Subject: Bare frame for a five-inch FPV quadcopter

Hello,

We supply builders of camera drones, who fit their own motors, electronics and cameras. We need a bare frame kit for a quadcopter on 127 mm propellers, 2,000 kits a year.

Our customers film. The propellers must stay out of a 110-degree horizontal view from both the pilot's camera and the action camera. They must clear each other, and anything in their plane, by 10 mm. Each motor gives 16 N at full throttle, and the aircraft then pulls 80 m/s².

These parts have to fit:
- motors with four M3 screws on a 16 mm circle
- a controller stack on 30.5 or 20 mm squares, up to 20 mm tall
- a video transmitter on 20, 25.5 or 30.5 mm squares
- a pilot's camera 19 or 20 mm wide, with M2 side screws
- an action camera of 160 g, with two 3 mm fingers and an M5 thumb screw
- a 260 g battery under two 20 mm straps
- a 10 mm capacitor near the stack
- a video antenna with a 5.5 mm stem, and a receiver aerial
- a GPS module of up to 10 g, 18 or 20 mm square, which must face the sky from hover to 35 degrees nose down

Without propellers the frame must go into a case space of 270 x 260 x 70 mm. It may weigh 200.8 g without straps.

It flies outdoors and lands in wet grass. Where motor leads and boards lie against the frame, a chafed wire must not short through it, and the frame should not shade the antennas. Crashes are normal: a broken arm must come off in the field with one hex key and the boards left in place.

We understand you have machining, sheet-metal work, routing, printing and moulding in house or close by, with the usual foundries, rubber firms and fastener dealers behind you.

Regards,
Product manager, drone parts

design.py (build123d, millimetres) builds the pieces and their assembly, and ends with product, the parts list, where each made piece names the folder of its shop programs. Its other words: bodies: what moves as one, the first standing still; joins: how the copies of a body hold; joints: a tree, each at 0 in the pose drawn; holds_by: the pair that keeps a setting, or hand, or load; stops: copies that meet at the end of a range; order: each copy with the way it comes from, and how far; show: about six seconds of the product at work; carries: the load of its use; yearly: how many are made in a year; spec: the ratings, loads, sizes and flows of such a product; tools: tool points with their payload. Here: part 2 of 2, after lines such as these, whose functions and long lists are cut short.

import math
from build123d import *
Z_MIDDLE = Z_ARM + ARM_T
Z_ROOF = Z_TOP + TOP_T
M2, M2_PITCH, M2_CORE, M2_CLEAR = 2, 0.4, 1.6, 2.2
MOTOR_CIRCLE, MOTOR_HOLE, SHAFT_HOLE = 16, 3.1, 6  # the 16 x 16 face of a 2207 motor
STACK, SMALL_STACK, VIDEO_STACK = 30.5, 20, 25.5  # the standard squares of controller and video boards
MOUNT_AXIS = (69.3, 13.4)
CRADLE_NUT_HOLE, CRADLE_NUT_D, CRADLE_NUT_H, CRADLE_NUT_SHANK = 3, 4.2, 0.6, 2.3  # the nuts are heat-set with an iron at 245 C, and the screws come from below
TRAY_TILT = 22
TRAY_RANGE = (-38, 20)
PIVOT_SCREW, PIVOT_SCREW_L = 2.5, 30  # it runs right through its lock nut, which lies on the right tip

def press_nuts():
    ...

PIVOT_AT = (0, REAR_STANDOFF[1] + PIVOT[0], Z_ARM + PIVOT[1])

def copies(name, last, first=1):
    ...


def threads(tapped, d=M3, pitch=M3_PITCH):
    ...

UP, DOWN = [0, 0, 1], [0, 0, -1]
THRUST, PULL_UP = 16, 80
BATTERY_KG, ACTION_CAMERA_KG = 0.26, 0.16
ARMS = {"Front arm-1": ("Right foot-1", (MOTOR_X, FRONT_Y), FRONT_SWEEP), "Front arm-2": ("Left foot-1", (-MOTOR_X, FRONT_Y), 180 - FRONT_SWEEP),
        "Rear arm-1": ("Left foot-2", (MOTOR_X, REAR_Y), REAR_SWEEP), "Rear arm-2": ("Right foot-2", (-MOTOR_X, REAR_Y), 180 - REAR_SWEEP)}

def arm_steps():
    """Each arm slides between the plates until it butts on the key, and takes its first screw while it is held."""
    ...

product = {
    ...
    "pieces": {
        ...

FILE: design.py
        "Arm screw, nylon patch": {"bought": "ISO7380 M3x10", "finish": "stainless steel"},
        "Cage screw, nylon patch": {"bought": "ISO7380 M3x10", "finish": "stainless steel"},
        "Standoff screw, nylon patch": {"bought": "ISO7380 M3x16", "finish": "stainless steel"},
        "Tail screw, nylon patch": {"bought": "ISO7380 M3x10", "finish": "stainless steel"},
        "Deck screw, nylon patch": {"bought": "ISO4762 M2x8", "finish": "stainless steel"},
        "Pivot screw": {"bought": f"ISO7380 M2.5x{PIVOT_SCREW_L}", "finish": "stainless steel"},
        "Pivot lock nut": {"bought": "ISO10511 M2.5", "finish": "stainless steel"},
        "Cradle screw, nylon patch": {"bought": "ISO4762 M2x5", "finish": "stainless steel"},
        "Cradle nut": {"bought": f"knurled press nut M2, flange {CRADLE_NUT_D} x {CRADLE_NUT_H}", "material": "brass C360", "finish": "brass", "grams": 0.13,
                       "threads": threads([((0, 0, CRADLE_NUT_H), (0, 0, -CRADLE_NUT_SHANK))], M2, M2_PITCH)},
        "Camera nut": {"bought": "ISO4035 M5", "finish": "stainless steel"},
    },
    "bodies": {"frame": ["Bottom plate-1"], "tray": ["GPS tray-1", "GPS tape-1"]},
    "joins": [
        *[[nut, "Middle plate-1", "press"] for nut in copies("Press nut", len(press_nuts()))],
        *[[nut, "Capacitor cradle-1", "press"] for nut in copies("Cradle nut", 2)],
        *[[foot, name, "press"] for name, (foot, _, _) in ARMS.items()],  # the peg keeps each foot on until the builder's motor screws clamp it
        ["Right camera insert-1", "Right cage side-1", "press"], ["Left camera insert-1", "Left cage side-1", "press"],
        ["Camera nut-1", "Action camera mount-1", "press"],
        ["Battery pad-1", "Top plate-1", "glue"],  # the sheet is bought with an adhesive backing
        *[[f"Standoff sleeve-{k}", f"Middle standoff-{k}", "press"] for k in range(1, 5)],
        ["Right cage tape-1", "Right cage side-1", "glue"], ["Left cage tape-1", "Left cage side-1", "glue"],
        ["GPS tape-1", "GPS tray-1", "glue"],
    ],
    # The rotors and both cameras turn on the builder's own parts, which the kit does not contain.
    "joints": [{"name": "GPS tilt", "type": "hinge", "on": "frame", "moves": "tray", "at": list(PIVOT_AT), "axis": [1, 0, 0], "range": list(TRAY_RANGE), "holds_by": ["GPS tray-1", "Tail fork-1"]}],
    "stops": [{"joint": "GPS tilt", "at": end, "between": ["GPS tray-1", "Tail fork-1"]} for end in TRAY_RANGE],
    "order": [
        {"put": ["Bottom plate-1"]},
        {"put": ["Arm key-1"], "from": UP, "travel": 10},
        {"group": "middle", "steps": [{"put": ["Middle plate-1"]}, {"put": copies("Press nut", len(press_nuts())), "from": UP, "travel": 5}]},
        {"put": ["@middle"], "from": UP, "travel": 10},
        {"put": copies("Arm screw, nylon patch", 6, 5), "from": DOWN, "travel": 15},  # the key's screws stay half a turn loose until the arms are in
        *arm_steps(),
        *[step for k in range(1, 5) for step in ({"put": [f"Standoff screw, nylon patch-{k}"], "from": DOWN, "travel": 20}, {"group": f"post {k}", "steps": [{"put": [f"Middle standoff-{k}"]}, {"put": [f"Standoff sleeve-{k}"], "from": UP, "travel": 25}]},
                                                 {"put": [f"@post {k}"], "from": UP, "travel": 10})],
        {"group": "cradle", "steps": [{"put": ["Capacitor cradle-1"]}, {"put": copies("Cradle nut", 2), "from": UP, "travel": 6}]},
        {"put": ["@cradle"], "from": UP, "travel": 35},
        {"put": copies("Cradle screw, nylon patch", 2), "from": DOWN, "travel": 10},
        {"put": copies("Transmitter spacer", 2), "from": UP, "travel": 35},
        {"put": ["Transmitter mount-1"], "from": UP, "travel": 35},
        {"put": copies("Deck screw, nylon patch", 4), "from": DOWN, "travel": 12},
        *[step for k in (1, 2) for step in ({"put": [f"Tail screw, nylon patch-{k}"], "from": DOWN, "travel": 15}, {"put": [f"Rear standoff-{k}"], "from": UP, "travel": 35})],
        {"put": ["Tail fork-1"], "from": UP, "travel": 35},
        {"group": "GPS", "steps": [{"put": ["GPS tray-1"]}, {"put": ["GPS tape-1"], "from": [0, -math.sin(math.radians(TRAY_TILT)), math.cos(math.radians(TRAY_TILT))], "travel": 10}]},
        {"put": ["@GPS"], "from": UP, "travel": 20},
        {"put": ["Pivot screw-1"], "from": [-1, 0, 0], "travel": 35},
        {"put": ["Pivot lock nut-1"], "from": [1, 0, 0], "travel": 10},
        {"put": ["Antenna mount-1"], "from": UP, "travel": 20},
        {"group": "right cage", "steps": [{"put": ["Right cage side-1"]}, {"put": ["Right cage tape-1"], "from": [-1, 0, 0], "travel": 8}, {"put": ["Right camera insert-1"], "from": [-1, 0, 0], "travel": 8}]},
        {"group": "left cage", "steps": [{"put": ["Left cage side-1"]}, {"put": ["Left cage tape-1"], "from": [1, 0, 0], "travel": 8}, {"put": ["Left camera insert-1"], "from": [1, 0, 0], "travel": 8}]},
        {"group": "action mount", "steps": [{"put": ["Action camera mount-1"]}, {"put": ["Camera nut-1"], "from": [-1, 0, 0], "travel": 8}]},
        # Two screws set each cage side square to the top plate before its foot meets the floor.
        {"group": "roof", "steps": [{"put": ["Top plate-1"]}, {"put": ["@action mount"], "from": UP, "travel": 10},
                                    {"put": ["@right cage"], "from": DOWN, "travel": 10}, {"put": [f"Cage screw, nylon patch-{k}" for k in (3, 5)], "from": UP, "travel": 25},
                                    {"put": ["@left cage"], "from": DOWN, "travel": 10}, {"put": [f"Cage screw, nylon patch-{k}" for k in (4, 6)], "from": UP, "travel": 25}]},
        {"put": ["@roof"], "from": UP, "travel": 40},
        {"put": copies("Top screw, nylon patch", 6), "from": UP, "travel": 12},
        {"put": ["Front guard-1"], "from": DOWN, "travel": 10},
        {"put": copies("Cage screw, nylon patch", 2), "from": DOWN, "travel": 15},
        {"put": ["Battery pad-1"], "from": UP, "travel": 10},
        {"put": [*copies("Right foot", 2), *copies("Left foot", 2)], "from": DOWN, "travel": 12},
    ],
    "show": [{"move": {"GPS tilt": TRAY_RANGE[0]}, "seconds": 2}, {"move": {"GPS tilt": TRAY_RANGE[1]}, "seconds": 2.5}, {"move": {"GPS tilt": 0}, "seconds": 1.5}],
    "tools": [{"on": "Action camera mount-1", "at": [0, MOUNT_AXIS[0], Z_ROOF + MOUNT_AXIS[1]], "payload_kg": ACTION_CAMERA_KG}],
    "carries": [{"on": ["Battery pad-1"], "newtons": BATTERY_KG * PULL_UP}, {"on": ["Action camera mount-1"], "newtons": ACTION_CAMERA_KG * PULL_UP}],
    "spec": {
        "grams": 200.8,
        "use": "outdoor",
        "mates": [*[[name, f"PCD {MOTOR_CIRCLE}"] for name in ARMS],
                  *[["Middle plate-1", f"holes {side}"] for side in (STACK, SMALL_STACK)],
                  *[["Transmitter mount-1", f"holes {side}"] for side in (STACK, VIDEO_STACK, SMALL_STACK)]],  # for a 20 x 20 board, longer deck screws stand through as studs
        "loads": [{"on": name, "newtons": THRUST, "way": UP, "at": [*at, Z_MIDDLE]} for name, (_, at, _) in ARMS.items()],
    },
}
